We build small assembly cells, and their feeding stations need a two-axis linear handling gantry: a base axis fixed to the table carries a cross axis, which carries the tool.
It picks small parts at one corner of a rectangle and places them at another, two shifts a day.

1. Work area 400 mm along the base axis by 200 mm across it. Its near edge is at least 80 mm from the base axis's centre line. Feeders fill its other three sides, so nothing may stand there.
2. Payload 4 kg including the gripper, anywhere in the area, with its centre of mass up to 50 mm off the tool face.
3. Speed 500 mm/s on each axis; a 400 mm move from rest to rest within 1 s.
4. Repeatability ±0.03 mm at the tool face.
5. The tool bolts to a vertical face that looks along the base axis: four M5 threads, 52 mm apart across and 42 mm apart in height, with two 3 H7 dowel holes midway between them, 42 mm apart in height.
6. The table has six pairs of M6 clearance holes at 100 mm pitch, 68 mm apart, screwed from below. Two 5 mm dowels, 400 mm apart, stand in the row nearer the work area, midway between the first two and the last two holes.
7. At most 750 mm long along the base axis and 240 mm above the table.
8. At most 13 kg without the tool, so that one fitter can lift it in.
9. Indoors, 10 to 40 °C, with dust and fine swarf falling from above. Guides must be greased without removing covers.
10. Our cabinet holds two 200 V servo drives. For each axis it sends a 4-pole S-coded M12 power cable and an 8-pole A-coded M12 encoder cable. Position must survive a power cut without homing.
11. 500 a year, at a works cost of no more than €1,900 without drives.

The designer's answer:

**What the overhang asks**

Feeders close three sides of the area, so a portal with a second rail is out. The cross axis, Y, has to reach out from the base axis, X, as a cantilever. With the near edge at 98 mm from X's centre line, the far edge is at 298 mm. That is the load case: 4 kg × 9.81 × 0.298 m = 11.7 N m of roll on the X carriage. The Y carriage, the Y module and the arm bring it to about 17 N m. Ramping X at 5 m/s² adds about 9 N m of yaw.

A belt-driven axis would be cheaper, but I expect about 0.1 mm from one, against the ±0.03 mm asked. Both axes get ball screws of 10 mm lead, which give 500 mm/s at 3,000 rpm.

I draw one module design in two sizes. X is 80 wide, with 4 mm balls in two tracks 48 mm apart, so the roll puts 17 / 0.048 = 355 N on each track, or about 17 N a ball over some 21 loaded balls. The small module, 52 wide with 3 mm balls in tracks 28 apart, would see 29 N on a smaller ball, which by the cube law leaves less than a twentieth of the life. I keep it for Y, where the offset payload gives about 4 N m, or 140 N a track. A second large module as Y would stand about 250 mm high with its motor, past the 240 limit.

Y lies on its side, so its carriage gives the vertical tool face directly. Laid flat, it would need an angle plate that adds overhang.

**Fitting 400 mm of stroke into 750**

X's body adds up from the idle end: bearing spout 24, free buffer 20, carriage 92, travel 410 (5 mm spare at each end), nut flange 10, buffer 20, spout 14, which makes 590. A motor in line would add its 100 mm, the locknut and about 50 mm of shafts and coupling, and bring the whole to nearly 780. So the motor folds back beside the body on a 1:1 toothed belt, and the length is 658.5. Y's motor folds upward, since below it would hit X.

X's thrust is 1.27 N m × 2π / 0.010 m × 0.85 = 680 N, while ramping about 9 kg takes 45 N. Thrust alone would allow a 100 W motor. Inertia doesn't: load, screw and pulleys reflect about 0.65 kg cm², over ten times a typical 100 W rotor but little more than twice a 400 W one. X gets 400 W. Y moves 4.3 kg, which needs 22 N, and 100 W gives 170 N. Both axes are level, so neither has a brake. Battery-less multi-turn encoders keep the position through a power cut.

X's 16 mm screw runs 571 mm between bearings. Taken as pinned at both ends, with a 13 mm core, it whirls at about 4,800 rpm, above the 3,000 it turns. An angular contact pair at the drive end takes the thrust. The idle bearing floats, because body and screw differ in growth by about 0.2 mm over 30 K.

**A guide inside the body**

Two bought rails beside the nut need 48 mm for its flange and two 34 mm blocks, so 116 mm before any wall, against 80 for the whole body this way. Under the nut they would raise the whole stack. Instead the body is a U-shaped aluminium extrusion with a hardened 100Cr6 raceway in each wall. Steel is out for the body: its section of about 1,400 mm² × 590 mm weighs 2.2 kg in aluminium and 6.5 kg in steel, which breaks the 13 kg limit.

Each raceway slides dry onto a milled ledge. A roller in the V groove above then swages a lip down on its 30° flank and wedges it along its whole length. The bars stop 1 mm short of each body end, so the end blocks seat on aluminium. The carriage holds its raceways the same way. The grooves are gothic arches with a radius of 0.52 ball diameters, and balls sorted in 0.002 mm gauges set the preload for each module. Acetal caps turn the balls into return bores, and a 0.5 mm wire keeps them in when the carriage is out.

Against swarf, a 0.1 mm stainless strip closes the slot, held down by magnetic strips. Two acetal sliders lift it through the carriage at a 40 mm radius, which bends it to 200,000 × 0.05 / 40 = 250 MPa. Rubber lips shield the raceways. Flush nipples behind ports in the carriage cover feed the nut and both ball circuits; the bearings are sealed for life.

**Arm and cables**

The arm is an inverted T: an 11 mm wall carries Y and a 9.5 mm base bolts to X's carriage with four M6 and two dowels. In bending it is very stiff; 39 N at the tool's far position gives a few microns. Being open, it twists more: about 4.5 N m over 224 mm drops the payload by some 0.07 mm. That changes with Y's position but repeats, so I accept it rather than close the section. Milled from solid, the arm would start as an 8 kg block for a 1.5 kg part, so the cost aim makes it an extrusion, milled at its seats.

The shelf behind the wall carries Y's cables. A drag chain would work, but it adds links, end brackets and fitting time. The cost aim favours a self-supporting flat cable, 26 × 6.5, rolling at 50 mm radius between a carrier on the arm and a sheet tray on X's flank. The tray's wall holds the four M12 connectors, so the cabinet's cables pull on sheet metal and not on the motors.

**Making 500 a year**

Bodies, carriages and arm are extruded and then milled, side covers extruded and drilled, with a die for each section. End blocks and belt plates are milled; each end block gets its bearing seat and dowel holes in one set-up, so the screw lies in line with the guide. Ball caps, sliders, deflectors, buffers and the carriage and belt covers are moulded; these covers have 1° of draft. Tray and carrier are laser cut and bent. Motors, screws, bearings, belts and pulleys are bought.

Raceways are swaged first, then the balls are loaded and the carriage slid in. The nut has 0.2 mm of play in its bore: two plates on the dowels hold the screw in line while its flange screws are tightened. End blocks, side covers, strip, carriage cover and belt drive follow. Then X takes the arm, Y and the cables, and the finished gantry is screwed to the table from below. The screw pulley has no flanges, so the belt slides on with the motor plate; changing a belt means taking that plate off.

**Check against the brief**

1. Area: met, 400 × 200, from 98 to 298 mm off the centre line. Nothing stands on the other three sides, but the arm and Y sweep over the feeders, 77 mm above the table; the buyer has yet to confirm that these are lower.
2. Payload: met on thrust (45 of 680 N on X, 22 of 170 N on Y) and arm strength (17 N m / 15,000 mm³ = 1.1 MPa of 240); guide life over two shifts to be worked out with yaw and preload, then tested.
3. Speed: met, 500 mm/s; 400 mm takes 0.8 + 0.1 = 0.9 s of the 1 s.
4. Repeatability: to be tested. The encoder sits before the belt, and 0.08 mm of tooth play at each of Y's two pulleys is worth 0.022 mm in all at the tool. Each 10 K also adds 0.05 mm over 450 mm of X's screw; the controller must correct that, unless the buyer's limit is for a steady temperature.
5. Tool face: met, M5 at 52 × 42 mm, with 3 H7 midway, 42 apart.
6. Table pattern: met for the six M6 pairs, 100 × 68 mm. The 5 mm dowel holes, 400 apart, are both round: one must become a slot, for tolerance and heat.
7. Size: met, 658.5 of 750 long, and 208 of 240 high with Y's belt plate drawn fully out.
8. Mass: I estimate 10 to 11 kg; to be weighed.
9. Dust and greasing: greasing from outside is met; at 10 to 40 °C the idle bearing has 0.8 mm for 0.2 mm of growth; sealing to be tested.
10. Cabinet and power cut: met, with a 4-pole S-coded and an 8-pole A-coded M12 for each axis; the encoders count 65,536 turns unpowered, and X needs 41.
11. Cost: not costed; quotes must be summed against the €1,900 before release. Extrusions, the shared module design and the chainless cable serve it; the ground raceways are the risk.

The tightest spot is a runaway into a buffer at full speed with the motor still pushing. I estimate 11.8 mm of crush on X, where the strip deflectors have 13 mm before they hit the strip clamps, and 3.4 on Y, where the nut's screw heads have 4 mm before they hit the drive block. That needs a test before release.

design.py (build123d, millimetres) builds the pieces and their assembly, and ends with product, the parts list, where each made piece names the folder of its shop programs. Its other words: bodies: what moves as one, the first standing still; joins: how the copies of a body hold; joints: a tree, each at 0 in the pose drawn; stops: copies that meet at the end of a range; couples: gears, screws, belts and cables; cables: drawn only; order: each copy with the way it comes from, and how far; show: about six seconds of the product at work; stands: false if it is held, hung or bolted down; mounted: what a wall, door or bench holds; bends: pressed aside as the other moves; carries: the load of its use; yearly: how many are made in a year; spec: the ratings, loads, sizes and flows of such a product; drives: what moves each axis; tools: tool points with their payload. Part 1 of 3:

FILE: design.py
"""Two-axis cantilever gantry: a size 80 ball screw module (X) carries a size 50 module (Y) on a bracket.

The two modules are one design in two sizes, so a piece's function takes the module's sizes, X or Y.
In a module, x runs from the body's idle end to its drive end, y across, and z up from its foot.
"""
from collections import namedtuple
from math import cos, pi, radians, sin, sqrt, tan
from types import SimpleNamespace

from build123d import *


# ---------------------------------------------------------------- sizes of the modules: (X, Y)
SIZES = dict(
    name=("X", "Y"),
    stroke=(400, 200),  # between the soft limits
    overtravel=(5, 3),  # from each soft limit to its buffer
    home=(95, 70),  # carriage centre at the start of the stroke
    pose=(285, 170),
    axis_z=(42, 31),  # ball screw above the foot
    strip_z=(63, 47.5),
    height=(78, 60),  # foot to carriage pads
    # body
    length=(590, 340), width=(80, 52), shoulder=(36, 20),
    band=((8.5, 23), (5.5, 15)),  # shallow band along each flank
    relief=((22, 2), (12, 0.8)),  # half width and depth of the hollow between the feet
    channel=(24.5, 14.5), floor=(10, 5.5),  # half width and floor of the channel
    foot_x=((65, 165, 265, 365, 465, 565), (41, 116, 216, 316)), foot_y=(34, 21.5),
    foot_thread=(6, 5), foot_thread_depth=(15, 11),  # tapped from below
    foot_dowel=(5, 4), foot_dowel_x=((115, 515), (141, 291)),
    block_screw=((4, 16), (3, 12)), block_screw_y=(33, 21), block_screw_z=((8, 30), (6.5, 16.5)),
    block_dowel=((4, 12), (3, 10)), block_dowel_out=(5, 4),  # between the block's screws; how far it stands out of the body
    # guide
    ball=(4, 3), ball_z=(17.5, 11), row=(22, 23), turn_r=(4.25, 3.25),
    body_race=((4, 10, 2, 8.5), (3, 6, 1.2, 5)),  # depth, height, length of the flank under the lip, height of the milled seat
    carriage_race=((4, 8, 2, 6.5), (3, 6, 1.2, 5)),
    vee=((5.3, 2.5), (3.6, 1.8)),  # swaging groove: its mouth above the balls, its depth
    seal_root=(2, 1.5),
    cap_height=(8.4, 6.4), cap_wall=(2, 1.6), cap_flange=(3, 2.5), cap_screw=((3, 8), (2, 6)), cap_screw_y=(6.5, 2.5),
    cap_pegs=(((2, 0), (11, 0)), ((5, 2.2), (5, -2.2))),
    # side covers and strip
    waist=(27, 17), brow=(28.5, 19), brow_z=(52, 39), brow_r=(1.5, 1),
    sensor_z=(58, 43),
    slot=(18.5, 10.8), eave=(3, 2.2), brow_inside=((22.8, 54.5), (13.8, 40)),
    magnet=((4, 1.5), (3, 1)),
    strip_width=(49, 31),
    ramp_foot=(58, 46), crest_z=(72.7, 55.5),  # where the strip starts to rise, from the carriage centre, and its height on the sliders
    slider_peg_y=(12.75, 7.5),  # within the carriage's neck
    clamp=((9, 49), (9, 30)), clamp_screw_y=(15, 8), side_screw_z=(43.5, 28.5),
    # carriage
    carriage=(92, 72),
    haunch=(((23.5, 50), (17.5, 58)), ((13.5, 35), (13, 37), (13, 44.3), (10, 44.3))),  # up to the neck
    wall=((25.5, 38.5), (16.5, 25)),
    pad_x=(37.5, 26), pad_y=(32.5, 21), pad=((13, 11), (14, 8)), pad_thread=(6, 5), pad_dowel=(5, 3),
    cover_screw_x=(18.5, 12.5), centre_pad=(14, 14),
    grease_z=(68, 52.3), grease_plug=((6, 4), (5, 3)),
    deflector_screw_y=(28.5, 19.5), switch_magnet=((-12.5, 28.5), (-16.5, 19.5)),
    cover_width=(82, 54), cover_flat=(47, 42), nose=((67, 34.5, 72), (57, 22.5, 55.5)),
    skirt=(2, 1.5),
    toe=(67, 52),  # the deflector's end; on Y it lies back under the cover, whose notch passes over the strip clamp
    # end blocks
    idle_block=(15, 10), idle_round=(1.5, 1), idle_counterbore=((8, 7), (6, 3.3)), sensor_notch=((5, 5), (5, 4)),
    drive_block=(11, 10.5), drive_counterbore=((8, 4.5), (6, 3.5)),
    drive_outline=(((40, 38.5, 1), (31, 38.5, 2), (31, 72, 1)), ((26, 55.5, 1),)),
    boss=((22, 41, 51, 58), (16, 26, 35, 43)), boss_foot=(22, 13.6), spout=(36, 26),  # heights of its corners; its round end
    buffer=((28, 19, 25), (20, 14, 11)), buffer_seat=(5, 4),  # outside, bore, length
    washer=((20, 2), (14, 1.5)),  # DIN 988 S behind each buffer: bore, thickness
    # ball screw and bearings
    screw=(16, 12), screw_way=(19, 14),
    nut=((28, 47), (22, 34)), nut_flange=((48, 48, 40, 10), (34, 26, 26, 6)),  # diameter, width, height, thickness
    nut_circle=(38, 28), nut_angles=((0, 45, 135, 180, 225, 315), (45, 135, 225, 315)), nut_screw=((5, 20), (3, 12)),
    fixed_bearing=((12, 28, 8), (8, 22, 7)), floating_bearing=((10, 26, 8), (6, 17, 6)),
    clip=((8, 16, 1), (5, 11, 0.7)),  # DIN 6799
    abutment=(23, 18),
    retainer=((42, 5), (34, 4)), retainer_circle=(35, 28), retainer_screw=((3, 12), (2.5, 10)),
    spacer=((17, 4), (12, 3.5)), locknut=((19, 22, 7), (14, 16, 6.5)),
    journal=(10, 6),
    # belt side drive
    side=(0, 180),  # turn of the side drive about the screw
    centres=(80, 60),
    plate=(12.5, 11), plate_ends=((-32, 114.5), (-21.5, 82)), plate_height=(61, 51), motor_step=(0, 2),
    plate_screw=((4, 12), (3, 12)), plate_screw_at=((17, 23.5), (10.5, 20.5)), plate_grip=(6, 6.5),
    tension=(1.5, 1),  # the plate slides so far each way
    hood=(30, 25), crown=((1100, 420), (1000, 100)),  # belt cover: depth, radii of its back along and across
    notch=(8, 6.5), notch_floor=(15.5, 12), hood_inset=(4, 3.8), hood_screw=((3, 25), (3, 20)),
    pitch=(5, 3), belt_width=(16, 9), face=(17, 10.5),  # T5 and 3M
    cord=(0.42, 0.38), belt_back=(1, 1.2), belt_tooth=((2.65, 1.8, 1.2, 0.4), (1.8, 1.7, 1.2, 0.85)),  # root, tip, height, radius
    flange=(42, 27), set_screw=((4, 6), (3, 4)), key_length=(14, 10),
    # servo motor: 60 mm and 38 mm frames
    frame=(60, 38), motor_flange=(6.5, 6), pilot=(50, 30), shaft=((14, 30), (8, 25)),
    motor_circle=(70, 45), motor_screw=((4, 16), (3, 12)), flute=(4.8, 3.9), cap_flute=(0, 1),
    motor_shield=(74, 52.5), motor_seam=(74.5, 68), motor_cap=(94, 89), motor_length=(100, 92),
    motor_end=((58, 46), (37, 30)), cap_angles=((-121, -59, 59, 121), (125, -55)), encoder_width=(22, 22),
    encoder_boss=(((34, 0), (39, 9), (29, 24)), ((25, 0), (31, 10), (18, 30))),  # reach, and distance from the rear face
    plug_x=((44, 59), (42, 54)), plug=((14, 16, 28), (11, 13, 22)), motor_turn=(0, 90),
    earth_x=(478, 290), earth_screw=((5, 10), (5, 20)),
)
X, Y = (SimpleNamespace(**{key: pair[i] for key, pair in SIZES.items()}) for i in (0, 1))

# ---------------------------------------------------------------- sizes that both modules share
LEAD, TEETH, PAYLOAD = 10, 24, 4  # mm a turn; of each pulley; kg
LEAD_IN = 0.5
GAP = 1  # carriage to body and side covers
BLOCK_LIFT = 1  # the end blocks stand clear of the mounting face
BAND_DEPTH, RIB = 0.7, (1.2, 1.5)
BOSS_LENGTH, CHEEK_SETBACK = 10, 0.2
END_PLAY = 0.4  # side covers, magnets and strip stop short of each end block
SENSOR_BORE, SENSOR_MOUTH, SENSOR_SINK = 4.2, 3.1, 2  # 4 mm C-slot: drop-in magnetic switches, 2.9 wide, go in through its mouth
SWITCH_MAGNET, MAGNET_FLOOR = (4, 4), 0.8  # over each C-slot, in the carriage's wing
STRIP, STRIP_SLOPE, STRIP_BEND, STRIP_CLEAR = 0.1, 16, 40, 0.6  # thickness, degrees, radius, height over the carriage's metal
SLIDER, SLIDER_PEG, SLIDER_PLAY, SLIDER_CORNER = (13, 3), (3, 4), 0.2, 3  # length and height; its pegs; its pocket
STRIP_HOLE = 4  # wide, so that the strip can be pulled flat before it is clamped
CLAMP_THICKNESS, BOSS_SCREW_X, TRUSS_SCREW = 1, 5.5, (3, 8)
BALL_PLAY, ARCH, TURN_STEP = 0.4, 0.52, 57  # return way over the ball; groove radius in balls; degrees
RACE_FLANK, SEAT_RELIEF, LIP_OPEN = 30, 0.3, (0.3, 0.55)  # degrees; room beside the seat; lift of a lip's flank and tip before swaging
WIRE, WIRE_PLAY, WIRE_HOOK = 0.5, 0.1, 130  # ball retainer: diameter, gap to the balls, degrees round each cap
ROOT_WIDTH, ROOT_DEPTH = 1, (0.8, 0.3)  # slot in a groove's root, beyond the balls: in the body for the wire, in the carriage for grease
RACE_END_PLAY = (1, 0.3)  # a raceway is sawn, and grows in hardening: it stops short of each end of the body, and of the carriage
RUN_IN, PEG = (3, 0.2), (1.5, 2)  # length and depth of a groove's eased end; a return cap's peg
BUFFER_RING = (1.3, 2, 0.4)  # groove in a buffer's seat: from the mouth, width, depth
NUT_PLAY = 0.2  # the seat over the ball nut, which is set on the bearings' line before its screws are tightened
RETAINER_RECESS, RETAINER_GAP = 1, 0.5
SEAL_LIP = (1.2, 0.4)  # how far it hangs down, and how far it is bent back
COVER_ROOF, COVER_DROP, COVER_STEP, WINDOW_PLAY, COVER_SCREW = 2.2, 0.5, 0.7, 0.2, (3, 8)
GREASE_X, GREASE_PORT, NIPPLE = 8, 3.5, (4, 6)
LUG, DEFLECTOR_SCREW, SHOE, SHOE_FLOAT = (2.5, 6.5), (2, 6), 3, 0.3
HOOD_WALL, HOOD_MARGIN, DRAFT = 2, 0.4, 1
FLANGE, PULLEY_GAP, GROOVE_PLAY = 1, 1.7, 0.04  # pulley flange; pulley to plate; round a belt's tooth
KEYS = {6: (2, 1.2, 1), 8: (3, 1.8, 1.4), 10: (3, 1.8, 1.4), 14: (5, 3, 2.3)}  # DIN 6885: width, depth in shaft and hub; 100 W servos have 3 on 8
MOTOR_KEY = 14
PITCH = {2: 0.4, 2.5: 0.45, 3: 0.5, 4: 0.7, 5: 0.8, 6: 1}  # ISO 261
CLEAR = {2: 2.4, 2.5: 2.9, 3: 3.4, 4: 4.5, 5: 5.5, 6: 6.6}  # ISO 273
SOCKET_HEAD = {2: (3.8, 1.5), 2.5: (4.5, 2), 3: (5.5, 2.5), 4: (7, 3), 5: (8.5, 4), 6: (10, 5)}  # ISO 4762
SUNK_HEAD = 2.24  # ISO 10642, in diameters
SOCKET, PLUG_SCREW, PLUG_SCREW_Z, PLUG_GRIP = (6, 8, 4), (2, 12), 6.5, 9  # a motor plug's keyed spigot and its two screws
LOCK_SCREW = (3, 3)

# ---------------------------------------------------------------- bracket, from the middle of the X carriage's top
FOOT_FRONT, ARM_FRONT, SHELF_BACK, ARM_END, FOOT_HALF, FOOT_BLEND = -45, -26, 85, -265, 41, 16
BASE, KEEL, KEEL_FRONT = 9.5, 1, -8
WALL_FACE, WALL_BACK, WALL_TOP, LAND, LAND_FOOT = 17, 28, 74, 0.5, 20
Y_IDLE_END, Y_AXIS_Z = -368, 47
BRACKET_SCREW, WALL_SCREW, FOOT_DOWEL, WALL_DOWEL = (6, 20), (5, 14), 16, 14
DOWEL_DEPTH, WALL_COUNTERBORE = 8, (9.5, 5.5)

# ---------------------------------------------------------------- cables, on the far side of X
CABLE, EARTH_WIRE, CABLE_BEND = 6.5, 2.5, 20
LANE_Y, FLAT_WIDTH, LOOP_R, LOOP_SPARE = 67, 4 * CABLE, 50, 15  # the flat cable; what stays straight before each clamp at full travel
SADDLE, SADDLE_HOLE_Y, SQUEEZE = (46, 12, 11), 18.5, 0.5  # cable clamp: width, length, height
SADDLE_STUD, SADDLE_SCREW, SHEET_SCREW = (3, 20), (3, 20), (4, 10)
TRAY_SHEET, TRAY_X, TRAY_SCREW_X, TRAY_SCREW_Z = 1.5, (110, 500), (130, 300, 492), 29.5
TRAY_LIP, TRAY_WALL = (110, 325, 82.5, 8.5), (364, 464, 110.5, 28)  # from and to along x, outside y, top z
CARRIER_SHEET, CARRIER_Y, CARRIER_END, CARRIER_TOP = 3, (10, 92), 62, 45  # from the middle of the X carriage's top, as are the next two lines
CARRIER_SCREW_Y, CARRIER_SCREW_Z = (17, 34), 38
CARRIER_SADDLE_X, SHELF_SADDLE = 50, (61, -19)
TRAY_SADDLE_X = X.home + X.stroke / 2 + CARRIER_SADDLE_X  # the loop's fixed end, at mid stroke
EARTH_LUG = (9, 0.8, 15)  # ring, thickness, reach
CONNECTOR, CONNECTOR_THREAD, CONNECTOR_HEX = (18, 14), (16, 1.5, 8), (19, 3)  # length inside and outside; its M16 x 1.5; collar and nut
CONNECTOR_X, CONNECTOR_Z = (426, 450, 402, 378), 15.5  # X power, X encoder, Y power, Y encoder
TRAY_FLOOR = BLOCK_LIFT + TRAY_SHEET
CARRIER_Z = TRAY_FLOOR + 2 * LOOP_R - X.height

for m in (X, Y):
    m.half = m.carriage / 2
    m.ball_y = m.channel - GAP / 2
    m.flank = m.channel - GAP
    m.turn_y = m.ball_y - m.turn_r
    m.return_y = m.ball_y - 2 * m.turn_r
    m.way = m.ball + BALL_PLAY
    m.dome = m.turn_r + m.way / 2 + m.cap_wall - 0.1
    m.wire_r = m.turn_r + m.ball / 2 + WIRE_PLAY + WIRE / 2
    m.hook_x = m.dome - m.wire_r
    m.seal_z = m.ball_z + sum(m.vee)
    m.keel_z = m.floor + GAP
    m.wing_z = m.strip_z + GAP
    m.cover_z = m.height - COVER_DROP
    m.wall_z = m.cover_z - COVER_ROOF
    m.cheek = m.channel + CHEEK_SETBACK
    m.magnet_y = m.slot + 1.1 + m.magnet[0] / 2
    m.deck_z = m.crest_z - STRIP_CLEAR
    m.rise = m.crest_z - m.strip_z
    m.ramp_top = m.ramp_foot - m.rise / tan(radians(STRIP_SLOPE))
    m.nut_seat = m.nut[0] + NUT_PLAY
    m.buffer_free = m.buffer[2] - m.buffer_seat
    m.bead_x = m.buffer_seat - BUFFER_RING[0] - 0.1
    m.ends = (m.home - m.overtravel, m.home + m.stroke + m.overtravel)  # carriage centre where it meets each buffer
    m.idle_spout = m.ends[0] - m.half - m.buffer_free
    m.drive_spout = m.length - m.ends[1] - m.half - m.nut_flange[3] - m.buffer_free
    m.cup = m.buffer_seat + m.washer[1]
    m.washer_x = m.idle_spout - m.cup
    m.floating_x = m.washer_x - 1 - m.floating_bearing[2]
    m.idle_floor = m.floating_x - m.clip[2] - 3
    m.plate_x = m.length + m.drive_block
    m.spacer_x = m.plate_x + RETAINER_GAP + RETAINER_RECESS
    m.fixed_x = m.spacer_x - 2 * m.fixed_bearing[2]
    m.locknut_x = m.spacer_x + m.spacer[1]
    m.pulley_x = m.plate + PULLEY_GAP  # from the plate's inner face
    m.pulley = m.face + 2 * FLANGE
    m.belt_x = m.pulley_x + m.pulley / 2
    m.pitch_r = TEETH * m.pitch / pi / 2
    m.tip_r = m.pitch_r - m.cord

UP, DOWN, AHEAD, BACK, LEFT, RIGHT = (0, 0, 1), (0, 0, -1), (1, 0, 0), (-1, 0, 0), (0, 1, 0), (0, -1, 0)
BOTH = (1, -1)
ON = (Align.CENTER, Align.CENTER, Align.MIN)
UNDER = (Align.CENTER, Align.CENTER, Align.MAX)

# ---------------------------------------------------------------- features
Bore = namedtuple("Bore", "at along d depth thread thread_depth reamed through", defaults=(0, 0, False, False))


def tapped(at, along, d, reach):
    """A blind tapped hole for a screw that reaches so far in."""
    thread = round(reach + 2 * PITCH[d], 1)
    return Bore(at, along, round(d - PITCH[d], 2), round(thread + 2 * PITCH[d], 1), d, thread)


def tapped_through(at, along, d, depth, thread=None):
    return Bore(at, along, round(d - PITCH[d], 2), depth, d, thread or depth, through=True)


def clearance(at, along, d, depth):
    return Bore(at, along, CLEAR[d], depth, through=True)


def drill(holes):
    alike = {}
    for hole in holes:
        alike.setdefault(hole._replace(at=None, along=None), []).append(Plane(hole.at, z_dir=hole.along))
    for hole, mouths in alike.items():
        with Locations(*mouths):
            Cylinder(hole.d / 2, hole.depth, align=ON, mode=Mode.SUBTRACT)
            if hole.thread:
                Cylinder(hole.thread / 2, hole.thread_depth, align=ON, mode=Mode.SUBTRACT)
            if hole.reamed:
                Cone(hole.d / 2 + 0.3, hole.d / 2, 0.3, align=ON, mode=Mode.SUBTRACT)


def outline(points, plane=Plane.YZ):
    """A sketch through points (u, v), or (u, v, radius) where the corner is round."""
    with BuildSketch(plane, mode=Mode.PRIVATE) as sketch:
        Polygon(*[p[:2] for p in points], align=None)
        for u, v, radius in [p for p in points if len(p) == 3]:
            fillet(sketch.vertices().sort_by_distance((u, v, 0))[0], radius)
    return sketch.sketch


def mirrored(half):
    return [*half, *[(-p[0], *p[1:]) for p in reversed(half)]]


def quartered(quarter):
    """A whole outline from its first quadrant, taken anticlockwise."""
    return mirrored([*[(p[0], -p[1], *p[2:]) for p in reversed(quarter)], *quarter])


def along_x(points, start, end, mode=Mode.ADD):
    extrude(outline(points, Plane.YZ.offset(start)), end - start, dir=AHEAD, mode=mode)


def across(points, half_width, mode=Mode.ADD):
    extrude(outline(points, Plane.XZ), half_width, both=True, mode=mode)


def turned(points, y=0, z=0, mode=Mode.ADD):
    """A profile (x, radius) revolved about a line along x."""
    revolve(outline(points, Plane((0, y, z))), Axis((0, y, z), AHEAD), mode=mode)


def on_circle(diameter, angles=(45, 135, 225, 315), y=0, z=0):
    return [(y + diameter / 2 * cos(radians(a)), z + diameter / 2 * sin(radians(a))) for a in angles]


def key_seat(x, shaft, length):
    width, depth, _ = KEYS[shaft]
    with BuildSketch(Plane((x, 0, shaft / 2 - depth)), mode=Mode.PRIVATE) as seat:
        SlotOverall(length, width)
    extrude(seat.sketch, width, mode=Mode.SUBTRACT)


def hexagon(flats, start, end):
    with BuildSketch(Plane.YZ.offset(start), mode=Mode.PRIVATE) as section:
        RegularPolygon(flats / 2, 6, major_radius=False)
    extrude(section.sketch, end - start)


def hex_socket(top, flats, depth):
    with BuildSketch(Plane.XY.offset(top), mode=Mode.PRIVATE) as socket:
        RegularPolygon(flats / 2, 6, major_radius=False)
    extrude(socket.sketch, -depth, mode=Mode.SUBTRACT)


# ---------------------------------------------------------------- body, side covers, strip
def race_seat(race, swaged=True, stock=0):
    """A raceway's seat, from the bottom up, as (depth in the wall, height over the balls): a milled ledge and back, a relief, and the lip"""
    depth, tall, flank, seat = race
    slope, lift = tan(radians(RACE_FLANK)), 0 if swaged else LIP_OPEN[0]
    ledge, roof = -tall / 2, tall / 2 + SEAT_RELIEF
    return [(0, ledge + stock), (depth - stock, ledge + stock), (depth - stock, ledge + seat), (depth + SEAT_RELIEF, ledge + seat),
            (depth + SEAT_RELIEF, roof), (flank + (SEAT_RELIEF - lift) / slope, roof), (0, tall / 2 - flank * slope + lift)]


def body_section(m, swaged=True, stock=0):
    edge, (low, high), (hollow, rise) = m.width / 2, m.band, m.relief
    seat = [(m.channel + u, m.ball_z + v) for u, v in reversed(race_seat(m.body_race, swaged, stock))]
    lip = m.ball_z + m.vee[0] + (0 if swaged else LIP_OPEN[1])
    return mirrored([
        (hollow - rise, rise), (hollow, 0), (edge, 0, 0.5),
        (edge, low), (edge - BAND_DEPTH, low + BAND_DEPTH), (edge - BAND_DEPTH, high - BAND_DEPTH), (edge, high),
        (edge, m.shoulder, 1), (m.channel + RIB[0], m.shoulder),
        (m.channel + RIB[0], m.shoulder + RIB[1], 0.4), (m.channel, m.shoulder + RIB[1], 0.4),
        (m.channel, m.seal_z + 0.8 * m.vee[1]), (m.channel + m.vee[1], m.seal_z, 0.5), (m.channel, lip),
        *seat, (m.channel, m.floor, 1)])


def block_screw_places(m):
    return [(s * m.block_screw_y, z) for s in BOTH for z in m.block_screw_z]


def block_dowel_places(m):
    return [(s * m.block_screw_y, sum(m.block_screw_z) / 2) for s in BOTH]


def body_foot_holes(m):
    return [*[tapped_through((x, s * m.foot_y, 0), UP, m.foot_thread, m.shoulder, m.foot_thread_depth) for s in BOTH for x in m.foot_x[::s]],
            *[Bore((x, -m.foot_y, 0), UP, m.foot_dowel, DOWEL_DEPTH, reamed=True) for x in m.foot_dowel_x],
            *([earth_hole(m)] if m is Y else [])]


def earth_hole(m):
    """A bare thread: in the far flank of X, through the tray, and in the foot of Y, through the bracket"""
    d, length = m.earth_screw
    if m is X:
        return tapped((m.earth_x, m.width / 2, TRAY_SCREW_Z), RIGHT, d, length - EARTH_LUG[1] - TRAY_SHEET)
    return tapped((m.earth_x, m.foot_y, 0), UP, d, length - EARTH_LUG[1] - WALL_BACK + WALL_FACE)


def body_flank_holes(m):
    """For the cable tray and the earth lug"""
    d, length = SHEET_SCREW
    return [*[tapped((x, m.width / 2, TRAY_SCREW_Z), RIGHT, d, length - TRAY_SHEET) for x in TRAY_SCREW_X], earth_hole(m)] if m is X else []


def body_end_holes(m):
    """The dowel holes are reamed in a jig that sits on the raceways' seats, so the blocks' bearings lie in line with the guide"""
    (d, length), (pin, pin_length) = m.block_screw, m.block_dowel
    reach, ends = length - m.drive_block + m.drive_counterbore[1], ((0, AHEAD), (m.length, BACK))
    return [*[tapped((x, y, z), way, d, reach) for x, way in ends for y, z in block_screw_places(m)],
            *[Bore((x, y, z), way, pin, pin_length - m.block_dowel_out + 1, reamed=True) for x, way in ends for y, z in block_dowel_places(m)]]


def make_body(m, swaged=True):
    """Both seats are milled in one set-up, from the foot. A raceway slides in dry under its open lip; a roller in the V groove then
    swages the lip onto its flank, which wedges it on ledge and back along its whole length. The balls' gauge takes up the
    scatter in width, and the walls spring enough to keep the preload over 0.01 of change along the stroke."""
    with BuildPart() as body:
        along_x(body_section(m, swaged), 0, m.length)
        drill(body_foot_holes(m) + body_end_holes(m) + body_flank_holes(m))
    return body.part


def gothic_arch(m):
    """The groove's section: two arcs on each side, which touch the ball at 45 degrees."""
    radius = ARCH * m.ball
    off = (radius - m.ball / 2) / sqrt(2)
    tip = sqrt(radius ** 2 - off ** 2) - off
    tips = [(tip, 0), (0, tip), (-tip, 0), (0, -tip), (tip, 0)]
    with BuildSketch(Plane.YZ, mode=Mode.PRIVATE) as groove:
        with BuildLine():
            for start, end in zip(tips, tips[1:]):
                RadiusArc(start, end, -radius)
        make_face()
    return groove.sketch


def raceway_bar(m, race, length, root):
    """Lies groove up, with the balls' line along x and its flank toward +y. Back and lower edge are the ground datums.
    The groove falls away at each end, which leads the balls in"""
    (depth, tall, flank, _), (run, fall), top = race, RUN_IN, -GAP / 2
    along_x([(-tall / 2, top - depth), (tall / 2, top - depth), (tall / 2, top - flank),
             (tall / 2 - flank * tan(radians(RACE_FLANK)), top), (-tall / 2, top)], -length / 2, length / 2)
    extrude(gothic_arch(m), length / 2 - run, both=True, mode=Mode.SUBTRACT)
    for e in BOTH:
        slant = Vector(e * run, 0, -fall)
        extrude(Pos(e * (length / 2 - run), 0, 0) * gothic_arch(m), slant.length, dir=slant, mode=Mode.SUBTRACT)
    along_x(mirrored([(ROOT_WIDTH / 2, -m.ball / 2 - root), (ROOT_WIDTH / 2, 0)]), -length / 2, length / 2, Mode.SUBTRACT)


def make_body_raceway(m):
    with BuildPart() as raceway:
        raceway_bar(m, m.body_race, m.length - 2 * RACE_END_PLAY[0], ROOT_DEPTH[0])
    return raceway.part


def side_cover_section(m):
    (inside, inside_z), (magnet, magnet_depth) = m.brow_inside, m.magnet
    step = m.channel + RIB[0]
    wall = outline([
        (step, m.shoulder), (m.waist, m.shoulder), (m.waist, m.brow_z - 2), (m.brow, m.brow_z, 1), (m.brow, m.strip_z, m.brow_r),
        (m.slot, m.strip_z, 0.4), (m.slot, m.strip_z - m.eave, 0.4), (inside, m.strip_z - m.eave, 0.5), (inside, inside_z, 1),
        (m.cheek, inside_z - 2), (m.cheek, m.shoulder + RIB[1] + 0.2), (step, m.shoulder + RIB[1] + 0.2)], Plane.XY)
    with BuildSketch(Plane.YZ, mode=Mode.PRIVATE) as section:
        add(wall)
        with Locations((m.brow - SENSOR_SINK, m.sensor_z)):
            Circle(SENSOR_BORE / 2, mode=Mode.SUBTRACT)
            Rectangle(SENSOR_BORE, SENSOR_MOUTH, align=(Align.MIN, Align.CENTER), mode=Mode.SUBTRACT)
        with Locations((m.magnet_y, m.strip_z)):
            Rectangle(magnet + 0.1, 2 * magnet_depth, mode=Mode.SUBTRACT)
    return section.sketch


def side_cover_holes(m):
    return [clearance((s * (m.length / 2 - BOSS_SCREW_X), m.waist, m.side_screw_z), RIGHT, TRUSS_SCREW[0], m.waist - m.cheek) for s in BOTH]


def make_side_cover(m):
    with BuildPart() as cover:
        extrude(side_cover_section(m), m.length / 2 - END_PLAY, both=True)
        drill(side_cover_holes(m))
    return cover.part


def strip_line(m):
    """Corners (x, z) of the strip's middle line, where it arches through the carriage"""
    low, high = STRIP / 2, m.rise + STRIP / 2
    return [(END_PLAY, low), (m.pose - m.ramp_foot, low), (m.pose - m.ramp_top, high), (m.pose + m.ramp_top, high), (m.pose + m.ramp_foot, low),
            (m.length - END_PLAY, low)]


def clamp_screw_places(m):
    return [(x, s * m.clamp_screw_y) for x in (BOSS_SCREW_X, m.length - BOSS_SCREW_X) for s in BOTH]


def make_cover_strip(m):
    """The arch bends it to 300 MPa at most, half of what it bears for good."""
    with BuildPart() as strip:
        with BuildLine(Plane.XZ) as path:
            FilletPolyline(*strip_line(m), radius=STRIP_BEND)
        with BuildSketch(Plane.YZ.offset(END_PLAY)) as band:
            Rectangle(m.strip_width, STRIP, align=(Align.CENTER, Align.MIN))
        sweep(band.sketch, path.line)
        drill([Bore((x, y, 0), UP, STRIP_HOLE, STRIP) for x, y in clamp_screw_places(m)])
    return strip.part


def make_strip_clamp(m):
    with BuildPart() as clamp:
        with BuildSketch():
            with Locations((BOSS_SCREW_X, 0)):
                RectangleRounded(*m.clamp, 1)
            with Locations(*clamp_screw_places(m)[:2]):
                Circle(CLEAR[TRUSS_SCREW[0]] / 2, mode=Mode.SUBTRACT)
        extrude(amount=CLAMP_THICKNESS)
    return clamp.part


# ---------------------------------------------------------------- carriage
def carriage_section(m, top, swaged=True, stock=0):
    (inner, outer), root = m.wall, m.seal_root
    seat = [(m.flank - u, m.ball_z + v) for u, v in race_seat(m.carriage_race, swaged, stock)]
    lip, neck = m.seal_z - root / 2 + (0 if swaged else LIP_OPEN[1]), m.haunch[-1][0]
    return mirrored([
        (m.flank, m.keel_z, 0.5), *seat,
        (m.flank, lip), (m.flank - root, m.seal_z - root / 2), (m.flank - root, m.seal_z + root / 2), (m.flank, m.seal_z + root / 2),
        *[(*p, 0.5) for p in m.haunch], (neck, m.wing_z, 0.5), (outer, m.wing_z, 0.5), (outer, top), (inner, top), (inner, m.deck_z)])


def slider_peg_places(m):
    return [(0, s * m.slider_peg_y) for s in BOTH]


def slider_holes(m):
    return [Bore((e * m.ramp_top, e * y, m.crest_z - SLIDER[1]), DOWN, SLIDER_PEG[0], SLIDER_PEG[1] + 0.5, reamed=True)
            for e in BOTH for _, y in slider_peg_places(m)]


def switch_magnet_holes(m):
    x, y = m.switch_magnet
    return [Bore((x, s * y, m.wall_z), DOWN, SWITCH_MAGNET[0] + 0.1, m.wall_z - m.wing_z - MAGNET_FLOOR) for s in BOTH]


def pads(m):
    """x, y, length and width of the six pads."""
    return [(x, s * m.pad_y, m.pad[0] if x else m.centre_pad, m.pad[1]) for s in BOTH for x in (-s * m.pad_x, 0, s * m.pad_x)]


def cover_screw_places(m):
    return [(e * s * m.cover_screw_x, s * m.pad_y) for s in BOTH for e in BOTH]


def carriage_top_holes(m):
    depth = m.height - m.wing_z
    return [*[tapped_through((x, y, m.height), DOWN, m.pad_thread, depth) for x, y, *_ in pads(m) if x],
            *[Bore((0, s * m.pad_y, m.height), DOWN, m.pad_dowel, DOWEL_DEPTH, reamed=True) for s in BOTH],
            *[tapped_through((x, y, m.wall_z), DOWN, COVER_SCREW[0], m.wall_z - m.wing_z) for x, y in cover_screw_places(m)]]


def carriage_end_holes(m, end):
    """Return bores and the threads for caps, deflector and nut"""
    x, way = end * m.half, (-end, 0, 0)
    holes = [Bore((x, s * m.return_y, m.ball_z), way, m.way, m.half + 0.5) for s in BOTH]
    holes += [tapped((x, s * m.cap_screw_y, m.ball_z), way, m.cap_screw[0], m.cap_screw[1] - m.cap_flange) for s in BOTH]
    holes += [Bore((x, s * y, m.ball_z + z), way, PEG[0], PEG[1] + 0.5) for s in BOTH for y, z in m.cap_pegs]
    holes += [tapped((x, s * m.deflector_screw_y, m.grease_z), way, DEFLECTOR_SCREW[0], DEFLECTOR_SCREW[1] - LUG[0]) for s in BOTH]
    if end > 0:
        holes += [tapped((x, y, z), way, m.nut_screw[0], m.nut_screw[1] - m.nut_flange[3]) for y, z in on_circle(m.nut_circle, m.nut_angles, z=m.axis_z)]
    return holes


def carriage_grease_holes(m):
    """From both nipples to the nut's ring groove, and on down to both return bores; the raceways' dry backs shut the cross holes"""
    outer, recess, plug = m.wall[1], m.flank - m.carriage_race[0], m.grease_plug[0]
    return [Bore((GREASE_X, 0, m.keel_z), UP, plug - PITCH[plug], m.grease_z - m.keel_z - 1, plug, m.grease_plug[1] + 2 * PITCH[plug]),
            *[Bore((GREASE_X, s * outer, m.grease_z), (0, -s, 0), NIPPLE[0] - PITCH[NIPPLE[0]], outer, NIPPLE[0], NIPPLE[1] + 1.5) for s in BOTH],
            *[Bore((GREASE_X, s * recess, m.ball_z + 0.6), (0, -s, 0), 2, recess) for s in BOTH]]


def make_carriage(m, swaged=True):
    """Its raceways lie on milled seats like the body's, and a roller in each seal groove swages the lip down on them."""
    seat, seat_end = m.nut_seat / 2, m.half - m.nut[1] - 1
    with BuildPart() as carriage:
        along_x(carriage_section(m, m.wall_z, swaged), -m.half, m.half)
        for x, y, length, width in pads(m):
            with Locations((x, y, m.wall_z)):
                Box(length, width, m.height - m.wall_z, align=ON)
        across(mirrored([(m.ramp_top, m.deck_z), (m.ramp_foot, m.deck_z - m.rise), (m.ramp_foot, m.height)]), m.wall[0], Mode.SUBTRACT)
        with BuildSketch(Plane.XY.offset(m.crest_z - SLIDER[1])):  # pockets for the sliders
            with Locations(*[(e * m.ramp_top, 0) for e in BOTH]):
                RectangleRounded(SLIDER[0] + 2 * SLIDER_PLAY, 2 * m.wall[0], SLIDER_CORNER)
        extrude(amount=SLIDER[1], mode=Mode.SUBTRACT)
        turned([(-m.half, 0), (-m.half, m.screw_way / 2), (seat_end, m.screw_way / 2), (seat_end, seat),
                (m.half - LEAD_IN, seat), (m.half, seat + LEAD_IN), (m.half, 0)], z=m.axis_z, mode=Mode.SUBTRACT)
        drill(carriage_top_holes(m) + carriage_end_holes(m, 1) + carriage_end_holes(m, -1) + carriage_grease_holes(m))
        drill(slider_holes(m) + switch_magnet_holes(m))
        riser = carriage_grease_holes(m)[0]
        with Locations((GREASE_X, 0, m.keel_z + riser.depth)):
            Cone(riser.d / 2, 0, 0.3 * riser.d, align=ON, mode=Mode.SUBTRACT)
    return carriage.part


def make_carriage_raceway(m):
    with BuildPart() as raceway:
        raceway_bar(m, m.carriage_race, m.carriage - 2 * RACE_END_PLAY[1], ROOT_DEPTH[1])
    return raceway.part


def make_strip_slider(m):
    """Carries the strip over one crest of its arch, so that it touches no metal; about the crest's corner, falling toward +x"""
    half, high, (peg, peg_length) = SLIDER[0] / 2, SLIDER[1], SLIDER_PEG
    with BuildPart() as slider:
        across([(-half, -high), (half, -high), (half, -half * tan(radians(STRIP_SLOPE)), 0.4), (0, 0, STRIP_BEND - STRIP / 2), (-half, 0, 0.4)],
               m.wall[0] - SLIDER_CORNER)
        with Locations(*[(x, y, -high) for x, y in slider_peg_places(m)]):
            Cylinder(peg / 2 + 0.05, peg_length, align=UNDER)  # tight in the carriage; the strip presses it down, and the cover shuts it in
        chamfer(slider.edges().group_by(Axis.Z)[0], 0.4)
    return slider.part


def lip_seal_section(m):
    root, (drop, press) = m.seal_root, SEAL_LIP
    reach = GAP + m.vee[1] - drop + press
    return [(-root, -root / 2), (0, -root / 2), (0, -0.4), (reach, -drop), (reach + 0.2, 0.6 - drop), (0, 0.5), (0, root / 2), (-root, root / 2)]


def make_lip_seal(m):
    """Its lip presses on the flank of the body's V groove"""
    with BuildPart() as seal:
        along_x(lip_seal_section(m), -m.half, m.half)
    return seal.part


def ball_turn(m):
    """The room in a return cap, about the middle of the turn: the balls' way and the seat of the inner guide."""
    core = m.turn_r - m.way / 2
    with BuildPart(mode=Mode.PRIVATE) as room:
        with BuildSketch(Plane.XZ):
            with BuildLine():
                Polyline((m.turn_r, m.way / 2), (core, m.way / 2 + 0.05), (core, m.cap_height), (0, m.cap_height),
                         (0, -m.cap_height), (core, -m.cap_height), (core, -m.way / 2 - 0.05), (m.turn_r, -m.way / 2))
                ThreePointArc((m.turn_r, -m.way / 2), (m.turn_r + m.way / 2, 0), (m.turn_r, m.way / 2))
            make_face()
        revolve(axis=Axis.Z)
    return room.part


def make_return_cap(m):
    """Turns the balls from the loaded track into the return bore; two pegs keep its scoop clear in the body's groove"""
    dome, inner, outer, tall = m.dome + 0.1, 0.1 - m.turn_y, m.flank - m.turn_y, m.cap_height / 2
    with BuildPart() as cap:
        with BuildSketch(Plane.YZ):
            Polygon((inner, -tall), (outer, -tall), (outer, tall), (inner, tall), align=None)
            with Locations((m.turn_r, 0)):
                Circle(m.ball / 2 - 0.3)
        extrude(amount=dome, taper=DRAFT)
        with BuildSketch():
            Circle(m.dome)
            Rectangle(2 * m.cap_flange, 2 * m.turn_y)
        extrude(amount=tall, both=True, mode=Mode.INTERSECT)
        add(ball_turn(m), mode=Mode.SUBTRACT)
        floor = m.wire_r - WIRE / 2  # groove for the retainer's hook
        groove = [(floor, -WIRE / 2), (floor + 2, -WIRE / 2 - 1), (floor + 2, WIRE / 2 + 1), (floor, WIRE / 2)]
        revolve(outline(groove, Plane.YZ.offset(m.hook_x)), Axis((m.hook_x, 0, 0), DOWN), WIRE_HOOK + 10, mode=Mode.SUBTRACT)
        with Locations(*[Plane((0, y - m.turn_y, z), z_dir=BACK) for y, z in m.cap_pegs]):
            Cone(PEG[0] / 2, PEG[0] / 2 - 0.1, PEG[1], align=ON)
        drill([clearance((0, m.cap_screw_y - m.turn_y, 0), AHEAD, m.cap_screw[0], m.cap_flange)])
    return cap.part


def make_ball_guide(m):
    """The half-round inner wall of the turn; the cap clamps its ends to the carriage"""
    core, end, cheek = m.turn_r - m.way / 2, m.cap_height / 2 - 0.2, m.way / 2 - 0.05
    rim, rim_z = m.turn_r - m.way / 2 * cos(radians(45)), m.way / 2 * sin(radians(45))
    with BuildPart() as guide:
        with BuildSketch(Plane.YZ):
            with BuildLine():
                Polyline((rim, rim_z), (rim, cheek), (core, cheek), (core, end), (0, end), (0, -end), (core, -end), (core, -cheek), (rim, -cheek), (rim, -rim_z))
                ThreePointArc((rim, -rim_z), (core, 0), (rim, rim_z))
            make_face()
        revolve(axis=-Axis.Z, revolution_arc=180)
    return guide.part


def make_ball_retainer(m):
    """A spring wire outside the loaded row, which keeps the balls in while the carriage is out of the body. It hooks round both
    return caps, and runs free in the root of the body's groove"""
    reach = m.half + m.hook_x
    with BuildPart() as retainer:
        with BuildLine() as path:
            Line((-reach, m.wire_r), (reach, m.wire_r))
            for e in BOTH:
                CenterArc((e * reach, 0), m.wire_r, 90, -e * WIRE_HOOK)
        with BuildSketch(Plane(path.wire() @ 0, z_dir=path.wire() % 0)) as wire:
            Circle(WIRE / 2)
        sweep(wire.sketch, path.wire())
    return retainer.part


def ball_places(m):
    """Centres of the balls of both circuits, by the way that they are loaded."""
    reach = m.half - m.ball / 2
    row = [reach * (2 * k / (m.row - 1) - 1) for k in range(m.row)]
    turn = [(m.half + m.turn_r * cos(radians(a)), m.turn_y + m.turn_r * sin(radians(a))) for a in (-TURN_STEP, TURN_STEP, 0)]
    return [(AHEAD, [(x, s * m.return_y, m.ball_z) for s in BOTH for x in row]),
            *[((0, s, 0), [(x, s * m.ball_y, m.ball_z) for x in row]) for s in BOTH],
            *[((e, 0, 0), [(e * x, s * y, m.ball_z) for s in BOTH for x, y in turn]) for e in BOTH]]


def deflector_lead_in(m):
    return m.ramp_foot, m.ramp_foot + 4, 0.8


def deflector_holes(m):
    return [clearance((m.half, s * m.deflector_screw_y, m.grease_z - m.strip_z - SHOE_FLOAT), AHEAD, DEFLECTOR_SCREW[0], LUG[0]) for s in BOTH]


def make_deflector(m):
    """Lays the strip back on its magnets. When the carriage meets a buffer, its toe is still 13 (X) or 5 (Y) from the strip clamp."""
    heel, sole, lift = deflector_lead_in(m)
    inner = m.strip_width / 2 + 0.7
    screw_z = m.grease_z - m.strip_z - SHOE_FLOAT
    with BuildPart() as deflector:
        across([(heel, lift), (sole, 0), (m.toe, 0), (m.toe - 0.1, SHOE, 1.5), (heel + 0.1, SHOE)], m.strip_width / 2)
        for s in BOTH:  # arms and lugs
            arm = [(m.half + 1, inner), (heel + 0.5, inner), (heel + 0.5, m.strip_width / 2), (sole + 1.5, m.strip_width / 2), (sole + 1.5, inner + LUG[0]), (m.half + 1, inner + LUG[0])]
            extrude(outline([(x, s * y) for x, y in arm], Plane.XY), SHOE - 0.7, dir=UP)
            with BuildSketch():
                with Locations((m.half + LUG[0] / 2, s * (inner + LUG[1] / 2))):
                    Rectangle(*LUG)
            extrude(amount=screw_z + 3, taper=DRAFT / 2)
        drill(deflector_holes(m))
    return deflector.part


def cover_form(m, skirt=0, roof=0):
    """The carriage cover's outside or, less skirt and roof, the room under it."""
    edge, (nose, nose_y, nose_z) = m.cover_width / 2 - skirt, m.nose
    top = m.cover_z - roof
    crest = [(m.cover_flat, top - COVER_STEP), (m.cover_flat - COVER_STEP, top)]
    with BuildPart(mode=Mode.PRIVATE) as form:
        plan = outline(quartered([(nose - skirt, nose_y - 0.7 * skirt, 3 - skirt), (m.cover_flat, edge)]), Plane.XY.offset(m.wing_z))
        extrude(plan, top - m.wing_z, taper=DRAFT)
        across(mirrored([(nose, m.wing_z), (nose, nose_z - roof), *crest]), edge, Mode.INTERSECT)
        if roof:
            fillet([edge for edge in form.edges() if edge.bounding_box().min.Z > m.wing_z + 1 and abs(edge.center().Y) > 1 and edge.length > m.cover_flat], 0.6)
        else:
            along_x(mirrored([(edge + 1, m.wing_z), (edge + 1, top - 1.9), (edge - 0.9, top)]), -nose, nose, Mode.INTERSECT)
    return form.part


def cover_room(m):
    """The room under the cover, with the notches for the deflectors and the grease ports."""
    with BuildPart(mode=Mode.PRIVATE) as room:
        add(cover_form(m, m.skirt, COVER_ROOF))
        notch, notch_z = m.strip_width / 2 + 0.3, m.strip_z + SHOE_FLOAT + SHOE + 0.1
        along_x(mirrored([(notch + 0.1, m.wing_z), (notch, notch_z)]), -m.nose[0] - 1, m.nose[0] + 1)
        port = mirrored([(GREASE_PORT / 2 + 0.1, m.wing_z), (GREASE_PORT / 2, m.grease_z + GREASE_PORT / 2, 1.5)])
        across([(GREASE_X + p[0], *p[1:]) for p in port], m.cover_width / 2 + 1)
    return room.part


def make_carriage_cover(m):
    with BuildPart() as cover:
        add(cover_form(m))
        add(cover_room(m), mode=Mode.SUBTRACT)
        with BuildSketch(Plane.XY.offset(m.wall_z)):
            for x, y, length, width in pads(m):
                with Locations((x, y)):
                    Rectangle(length + 2 * WINDOW_PLAY, width + 2 * WINDOW_PLAY)
        extrude(amount=COVER_ROOF, mode=Mode.SUBTRACT)
        with Locations(*[(x, y, m.cover_z) for x, y in cover_screw_places(m)]):
            CounterSinkHole(CLEAR[COVER_SCREW[0]] / 2, SUNK_HEAD * COVER_SCREW[0] / 2, COVER_ROOF, 90)
    return cover.part


# ---------------------------------------------------------------- end blocks and bearing parts
def boss_outline(m):
    """The boss takes the screws of side covers and strip. Its foot stands 0.3 clear of the body's channel:
    two dowels locate the block"""
    low, hip, knee, neck_z = m.boss
    neck = m.slot - 0.3
    return mirrored([(m.boss_foot, low, 3), (m.cheek, hip), (m.cheek, knee, 3), (neck, neck_z, 8), (neck, m.strip_z, 0.5)])


def boss_holes(m, end):
    d, length = TRUSS_SCREW
    return [*[tapped((end * BOSS_SCREW_X, s * m.clamp_screw_y, m.strip_z), DOWN, d, length - CLAMP_THICKNESS - STRIP) for s in BOTH],
            *[tapped((end * BOSS_SCREW_X, s * m.cheek, m.side_screw_z), (0, -s, 0), d, length - m.waist + m.cheek) for s in BOTH]]


def block_holes(m, x, counterbore):
    way = BACK if x > 0 else AHEAD
    return [hole for y, z in block_screw_places(m) for hole in (clearance((x, y, z), way, m.block_screw[0], abs(x)), Bore((x, y, z), way, *counterbore))]


def idle_outline(m):
    edge, ledge, corner = m.width / 2, m.shoulder + 0.8, m.idle_round + 0.3
    return mirrored([(edge, BLOCK_LIFT, corner), (edge, ledge, corner), (m.waist, ledge, 2.2),
                     (m.waist, m.brow_z - 3, 2.2), (m.brow, m.brow_z, corner), (m.brow, m.strip_z, corner)])


def buffer_mouth(m, tip, inward):
    """A buffer's seat (x, radius), from its lead-in to beyond its ring groove"""
    cup, (land, width, depth) = m.buffer[0] / 2, BUFFER_RING
    steps = [(0, 0), (0, cup + LEAD_IN), (LEAD_IN, cup), (land, cup), (land, cup + depth), (land + width, cup + depth), (land + width, cup)]
    return [(tip + inward * x, radius) for x, radius in steps]


def make_idle_block(m):
    seat, cup, tip, cup_x = m.floating_bearing[1] / 2, m.buffer[0] / 2, m.idle_spout, m.washer_x
    with BuildPart() as block:
        along_x(idle_outline(m), -m.idle_block, 0)
        fillet(block.faces().sort_by(Axis.X)[0].edges(), m.idle_round)
        along_x(boss_outline(m), 0, BOSS_LENGTH)
        turned([(0, 0), (0, m.spout / 2), (tip, m.spout / 2), (tip, 0)], z=m.axis_z)
        turned([*buffer_mouth(m, tip, -1), (cup_x, cup), (cup_x, seat + 0.3), (cup_x - 0.3, seat),
                (m.idle_floor, seat), (m.idle_floor, 0)], z=m.axis_z, mode=Mode.SUBTRACT)  # H7 for the floating bearing
        drill(block_holes(m, -m.idle_block, m.idle_counterbore) + idle_dowel_holes(m) + boss_holes(m, 1) + sensor_notches(m))
    return block.part


def idle_dowel_holes(m):
    """Reamed in the set-up that bores the bearing's seat"""
    return [Bore((0, y, z), BACK, m.block_dowel[0], m.block_dowel_out + 1, reamed=True) for y, z in block_dowel_places(m)]


def sensor_notches(m):
    """The lead of a drop-in switch leaves the side cover's slot sideways through these."""
    return [Bore((0, s * (m.brow - 1), m.sensor_z), BACK, *m.sensor_notch) for s in BOTH]


def drive_outline(m):
    return mirrored([(m.width / 2, BLOCK_LIFT, 1), *m.drive_outline])


def plate_screw_places(m, z=0):
    return [(s * m.plate_screw_at[0], z + e * s * m.plate_screw_at[1]) for s in BOTH for e in BOTH]


def drive_face_holes(m):
    """Threads, and the dowel holes, which are reamed in the set-up that bores the bearings' seat"""
    reach = m.retainer_screw[1] - m.retainer[1] - RETAINER_GAP
    return [*[tapped((m.drive_block, y, z), BACK, m.retainer_screw[0], reach) for y, z in retainer_screw_places(m, m.axis_z)],
            *[tapped((m.drive_block, y, z), BACK, m.plate_screw[0], m.plate_screw[1] - m.plate_grip) for y, z in plate_screw_places(m, m.axis_z)],
            *[Bore((m.drive_block, y, z), BACK, m.block_dowel[0], m.drive_block, reamed=True, through=True) for y, z in block_dowel_places(m)]]


def make_drive_block(m):
    seat, cup, tip, face = m.fixed_bearing[1] / 2, m.buffer[0] / 2, -m.drive_spout, m.drive_block
    cup_x, seat_x = tip + m.cup, m.fixed_x - m.length
    with BuildPart() as block:
        along_x(drive_outline(m), 0, face)
        along_x(boss_outline(m), -BOSS_LENGTH, 0)
        turned([(0, 0), (0, m.spout / 2), (tip, m.spout / 2), (tip, 0)], z=m.axis_z)
        turned([*buffer_mouth(m, tip, 1), (cup_x, cup), (cup_x, m.abutment / 2), (seat_x, m.abutment / 2),
                (seat_x, seat), (face - LEAD_IN, seat), (face, seat + LEAD_IN), (face, 0)], z=m.axis_z, mode=Mode.SUBTRACT)  # H7 for the bearing pair
        drill(block_holes(m, face, m.drive_counterbore) + boss_holes(m, -1) + drive_face_holes(m))
    return block.part


def retainer_screw_places(m, z=0):
    return on_circle(m.retainer_circle, (30, 150, 210, 330), z=z)


def retainer_holes(m):
    return [clearance((m.retainer[1], y, z), BACK, m.retainer_screw[0], m.retainer[1]) for y, z in retainer_screw_places(m)]


def make_bearing_retainer(m):
    """Stands clear of the block, so that its screws clamp the outer rings; the belt plate slides on its rim"""
    (outside, thick), recess = m.retainer, m.fixed_bearing[1] / 2 + 0.1
    with BuildPart() as retainer:
        turned([(0, recess + 0.3), (0, outside / 2), (thick - LEAD_IN, outside / 2), (thick, outside / 2 - LEAD_IN), (thick, m.abutment / 2),
                (RETAINER_RECESS, m.abutment / 2), (RETAINER_RECESS, recess), (0.3, recess)])
        drill(retainer_holes(m))
    return retainer.part


def make_spacer(m):
    """Between the locknut and the inner rings"""
    (outside, length), bore = m.spacer, m.fixed_bearing[0] / 2 + 0.05
    with BuildPart() as spacer:
        turned([(0, bore + 0.3), (0, outside / 2), (length, outside / 2), (length, bore + 0.3), (length - 0.3, bore), (0.3, bore)])
    return spacer.part


def make_buffer(m):
    """A sleeve of 95 Shore A round the screw, whose bead snaps into the block's ring groove.
    A run into it at full speed and load (4.7 J on X, 1.1 J on Y), with the motor still pushing at its peak,
    crushes it 11.8 on X and 3.4 on Y at most"""
    rim, bore, length = m.buffer[0] / 2, m.buffer[1] / 2, m.buffer[2]
    bead, taper = rim + BUFFER_RING[2], length * tan(radians(DRAFT / 2))
    with BuildPart() as buffer:
        turned([(0, bore), (0, rim - 0.1), (m.bead_x - 1.9, rim), (m.bead_x - 1.2, bead), (m.bead_x, bead), (m.bead_x, rim),
                (length, rim - taper), (length, bore + taper)])
    return buffer.part


# ---------------------------------------------------------------- belt side drive: origin on the screw's axis, +y toward the motor
def plate_outline(m, inset=0, radius=1):
    (near, far), tall = m.plate_ends, m.plate_height / 2 - inset
    return [(near + inset, -tall, radius), (far - inset, -tall, radius), (far - inset, tall, radius), (near + inset, tall, radius)]


def hood_screw_places(m):
    return [p[:2] for p in plate_outline(m, m.hood_inset)]


def motor_seat_edge(m):
    return m.centres - m.frame / 2 - 2


def plate_holes(m):
    """Tapped through from the cover's side."""
    places = [(m.motor_screw[0], p) for p in on_circle(m.motor_circle, y=m.centres)] + [(m.hood_screw[0], p) for p in hood_screw_places(m)]
    return [tapped_through((m.plate, y, z), BACK, d, m.plate) for d, (y, z) in places]


def make_belt_plate(m):
    """Carries the motor. It slides on its slots to tension the belt."""
    pilot = m.pilot / 2
    with BuildPart() as plate:
        along_x(plate_outline(m), 0, m.plate)
        if m.motor_step:
            with Locations((0, motor_seat_edge(m), 0)):
                Box(m.motor_step, m.centres, m.plate_height, align=(Align.MIN, Align.MIN, Align.CENTER), mode=Mode.SUBTRACT)
        turned([(m.motor_step, 0), (m.motor_step, pilot + LEAD_IN), (m.motor_step + LEAD_IN, pilot), (m.plate, pilot), (m.plate, 0)],
               y=m.centres, mode=Mode.SUBTRACT)  # H7 for the motor's pilot
        with BuildSketch(Plane.YZ):
            SlotCenterToCenter(2 * m.tension, m.retainer[0] + 0.2)
            with Locations(*plate_screw_places(m)):
                SlotCenterToCenter(2 * m.tension, CLEAR[m.plate_screw[0]])
        extrude(amount=m.plate, mode=Mode.SUBTRACT)
        with BuildSketch(Plane.YZ.offset(m.plate_grip)):
            with Locations(*plate_screw_places(m)):
                SlotCenterToCenter(2 * m.tension, 2 * m.plate_screw[0])
        extrude(amount=m.plate, mode=Mode.SUBTRACT)
        drill(plate_holes(m))
    return plate.part

def hood_corners(m, radius, start, end):
    """Takes the four corners away, round each screw, from start to end along x."""
    for y, z in hood_screw_places(m):
        u, v = (1 if y > 0 else -1), (1 if z > 0 else -1)
        sections = []
        for x, r in ((start, radius), (end, radius - (start - end) * tan(radians(DRAFT)))):
            corner = [(-r, -r, r), (m.notch, -r), (m.notch, m.notch), (-r, m.notch)]
            sections.append(outline([(y + u * p[0], z + v * p[1], *p[2:]) for p in corner], Plane.YZ.offset(x)))
        loft(sections, ruled=True, mode=Mode.SUBTRACT)


def hood_form(m, wall=0):
    """The belt cover's outside or, less the wall, the room in it."""
    (long_r, cross_r), middle = m.crown, sum(m.plate_ends) / 2
    reach = m.notch - m.hood_inset + HOOD_MARGIN + 0.3
    with BuildPart(mode=Mode.PRIVATE) as form:
        extrude(outline(plate_outline(m, HOOD_MARGIN + wall)), m.hood + 1, taper=DRAFT)
        if wall:
            hood_corners(m, reach + wall, m.hood, m.notch_floor - wall)
            hood_corners(m, CLEAR[m.hood_screw[0]] / 2 + wall, m.notch_floor, -1)
        else:
            hood_corners(m, reach, m.hood, m.notch_floor)
        hub = Axis((m.hood - long_r, middle, 0), UP)
        with BuildSketch(Plane(hub.position, x_dir=AHEAD, z_dir=RIGHT).rotated((0, 0, -10))):
            with Locations((long_r - cross_r, 0)):
                Circle(cross_r - wall)
            with Locations((long_r, 0)):
                Rectangle(3 * m.hood, m.plate_height + 2, mode=Mode.INTERSECT)
        revolve(axis=hub, revolution_arc=20, mode=Mode.INTERSECT)
        if wall:
            fillet([edge for edge in form.faces().sort_by(Axis.X)[-1].edges() if edge.length > 3 * m.notch], wall / 2)
    return form.part


def make_belt_cover(m):
    hole = m.hood_screw[0] / 2 + 0.15
    with BuildPart() as cover:
        add(hood_form(m))
        add(hood_form(m, HOOD_WALL), mode=Mode.SUBTRACT)
        with Locations(*[Plane((0, y, z), z_dir=AHEAD) for y, z in hood_screw_places(m)]):
            Cone(hole, hole + m.notch_floor * tan(radians(0.6)), m.notch_floor, align=ON, mode=Mode.SUBTRACT)
    return cover.part


# ---------------------------------------------------------------- bracket
def bracket_section(stock=0):
    """An inverted T; the wall's raised land takes the Y module, and the shelf behind it the cables."""
    return [(FOOT_FRONT, -KEEL), (SHELF_BACK, -KEEL), (SHELF_BACK, BASE, 1), (WALL_BACK, BASE, 2), (WALL_BACK, WALL_TOP, 1),
            (WALL_FACE - stock, WALL_TOP), (WALL_FACE - stock, LAND_FOOT), (WALL_FACE + LAND, LAND_FOOT),
            (WALL_FACE + LAND, BASE, 2), (FOOT_FRONT, BASE, 1)]


def arm_cut():
    return [(ARM_FRONT, ARM_END - 20), (ARM_FRONT, -FOOT_HALF, FOOT_BLEND), (FOOT_FRONT - 20, -FOOT_HALF), (FOOT_FRONT - 20, ARM_END - 20)]


def bracket_foot_holes():
    return [*[clearance((x, y, 0), UP, BRACKET_SCREW[0], BASE) for x, y, *_ in pads(X) if x],
            *[Bore((0, s * X.pad_y, 0), UP, X.pad_dowel, BASE, reamed=True, through=True) for s in BOTH],
            *[tapped_through((SHELF_SADDLE[0] + s * SADDLE_HOLE_Y, SHELF_SADDLE[1], 0), UP, SADDLE_SCREW[0], BASE) for s in BOTH]]


def wall_screw_places():
    return [(Y_IDLE_END + x, Y_AXIS_Z + s * Y.foot_y) for x in Y.foot_x[1:] for s in BOTH]


def wall_dowel_places():
    return [(Y_IDLE_END + x, Y_AXIS_Z + Y.foot_y) for x in Y.foot_dowel_x]


def bracket_wall_holes():
    thick = WALL_BACK - WALL_FACE
    return [*[clearance((WALL_BACK, y, z), BACK, WALL_SCREW[0], thick) for y, z in wall_screw_places()],
            clearance((WALL_BACK, Y_IDLE_END + Y.earth_x, Y_AXIS_Z - Y.foot_y), BACK, Y.earth_screw[0], thick),
            *[tapped_through((WALL_BACK, y, CARRIER_SCREW_Z), BACK, SHEET_SCREW[0], thick) for y in CARRIER_SCREW_Y],
            *[Bore((WALL_BACK, y, z), BACK, *WALL_COUNTERBORE) for y, z in wall_screw_places()],
            *[Bore((WALL_FACE, y, z), AHEAD, Y.foot_dowel, thick, reamed=True, through=True) for y, z in wall_dowel_places()]]


def make_bracket():
    seat_end = -FOOT_HALF - 1
    with BuildPart() as bracket:
        extrude(outline(bracket_section(), Plane.XZ.offset(-FOOT_HALF)), FOOT_HALF - ARM_END, dir=RIGHT)
        extrude(outline(arm_cut(), Plane.XY), BASE + 1, both=True, mode=Mode.SUBTRACT)
        seat = [(FOOT_FRONT, ARM_END), (KEEL_FRONT, ARM_END), (KEEL_FRONT, seat_end), (SHELF_BACK, seat_end), (SHELF_BACK, FOOT_HALF), (FOOT_FRONT, FOOT_HALF)]
        extrude(outline(seat, Plane.XY), KEEL, dir=DOWN, mode=Mode.SUBTRACT)
        drill(bracket_foot_holes() + bracket_wall_holes())
    return bracket.part


# ---------------------------------------------------------------- cable way
def upstand(outside, inward, bottom, top, sheet):
    """Section of a sheet's flange, bent up at a radius of one thickness, with 1 of the floor."""
    start, inside = outside + inward * (2 * sheet + 1), outside + inward * sheet
    return [(start, bottom), (outside, bottom, 2 * sheet), (outside, top), (inside, top), (inside, bottom + sheet, sheet), (start, bottom + sheet)]


def stud_places(x):
    return [(x, LANE_Y + s * SADDLE_HOLE_Y) for s in BOTH]


def tray_flanges():
    """From, to, outside, way to the floor, top, and holes (x, z, d): on the body's flank, along the loop, and for the connectors."""
    screws = [(hole.at[0], hole.at[2], CLEAR[hole.thread]) for hole in body_flank_holes(X)]
    return [(*TRAY_X, X.width / 2, 1, X.shoulder, screws), (*TRAY_LIP[:3], -1, TRAY_LIP[3], []),
            (*TRAY_WALL[:3], -1, TRAY_WALL[3], [(x, CONNECTOR_Z, CONNECTOR_THREAD[0] + 0.2) for x in CONNECTOR_X])]


def tray_floor():
    (start, end), bend = TRAY_X, 2 * TRAY_SHEET + 1
    near, narrow, wide, first, last = X.width / 2 + bend, TRAY_LIP[2] - bend, TRAY_WALL[2] - bend, TRAY_LIP[1] + 3, TRAY_WALL[1] + 4
    return outline([(start, near), (end, near), (end, narrow, 5), (last, narrow, 3), (last, wide, 3), (first, wide, 5), (first, narrow), (start, narrow)],
                   Plane.XY.offset(BLOCK_LIFT))


def make_cable_tray():
    """The trough in which the loop's lower run lies, clear of body and table, and the wall of the base's four connectors.
    X's cables lie on its end, so all cut edges are deburred and brushed round, 0.3 to 0.5"""
    with BuildPart() as tray:
        extrude(tray_floor(), TRAY_SHEET, dir=UP)
        for start, end, outside, inward, top, holes in tray_flanges():
            along_x(upstand(outside, inward, BLOCK_LIFT, top, TRAY_SHEET), start, end)
            drill([Bore((x, outside, z), (0, inward, 0), d, TRAY_SHEET) for x, z, d in holes])
        drill([Bore((*p, BLOCK_LIFT), UP, SADDLE_STUD[0], TRAY_SHEET) for p in stud_places(TRAY_SADDLE_X)])
    return tray.part


def carrier_floor():
    (near, far), start = CARRIER_Y, WALL_BACK + 2 * CARRIER_SHEET + 1
    return outline([(start, near), (start + 4, near), (CARRIER_END, FOOT_HALF, 5), (CARRIER_END, far, 3), (start, far, 3)], Plane.XY.offset(CARRIER_Z - CARRIER_SHEET))


def make_cable_carrier():
    """On the back of the bracket's wall: holds the loop's moving end two bend radii above the tray"""
    bottom, near = CARRIER_Z - CARRIER_SHEET, CARRIER_Y[0]
    with BuildPart() as carrier:
        extrude(carrier_floor(), CARRIER_SHEET, dir=UP)
        extrude(outline(upstand(WALL_BACK, 1, bottom, CARRIER_TOP, CARRIER_SHEET), Plane.XZ.offset(-near)), FOOT_HALF - near, dir=LEFT)
        drill([clearance((WALL_BACK, y, CARRIER_SCREW_Z), AHEAD, SHEET_SCREW[0], CARRIER_SHEET) for y in CARRIER_SCREW_Y])
        drill([Bore((*p, bottom), UP, SADDLE_STUD[0], CARRIER_SHEET) for p in stud_places(CARRIER_SADDLE_X)])
    return carrier.part


def saddle_section():
    """Across the cables, and up from the face that they lie on."""
    edge, high, window = SADDLE[0] / 2, SADDLE[2], FLAT_WIDTH / 2 + 0.2
    return mirrored([(window, CABLE - SQUEEZE, 2), (window, 0), (edge, 0), (edge, high, 1)])


def saddle_holes():
    return [clearance((0, s * SADDLE_HOLE_Y, SADDLE[2]), DOWN, SADDLE_STUD[0], SADDLE[2]) for s in BOTH]
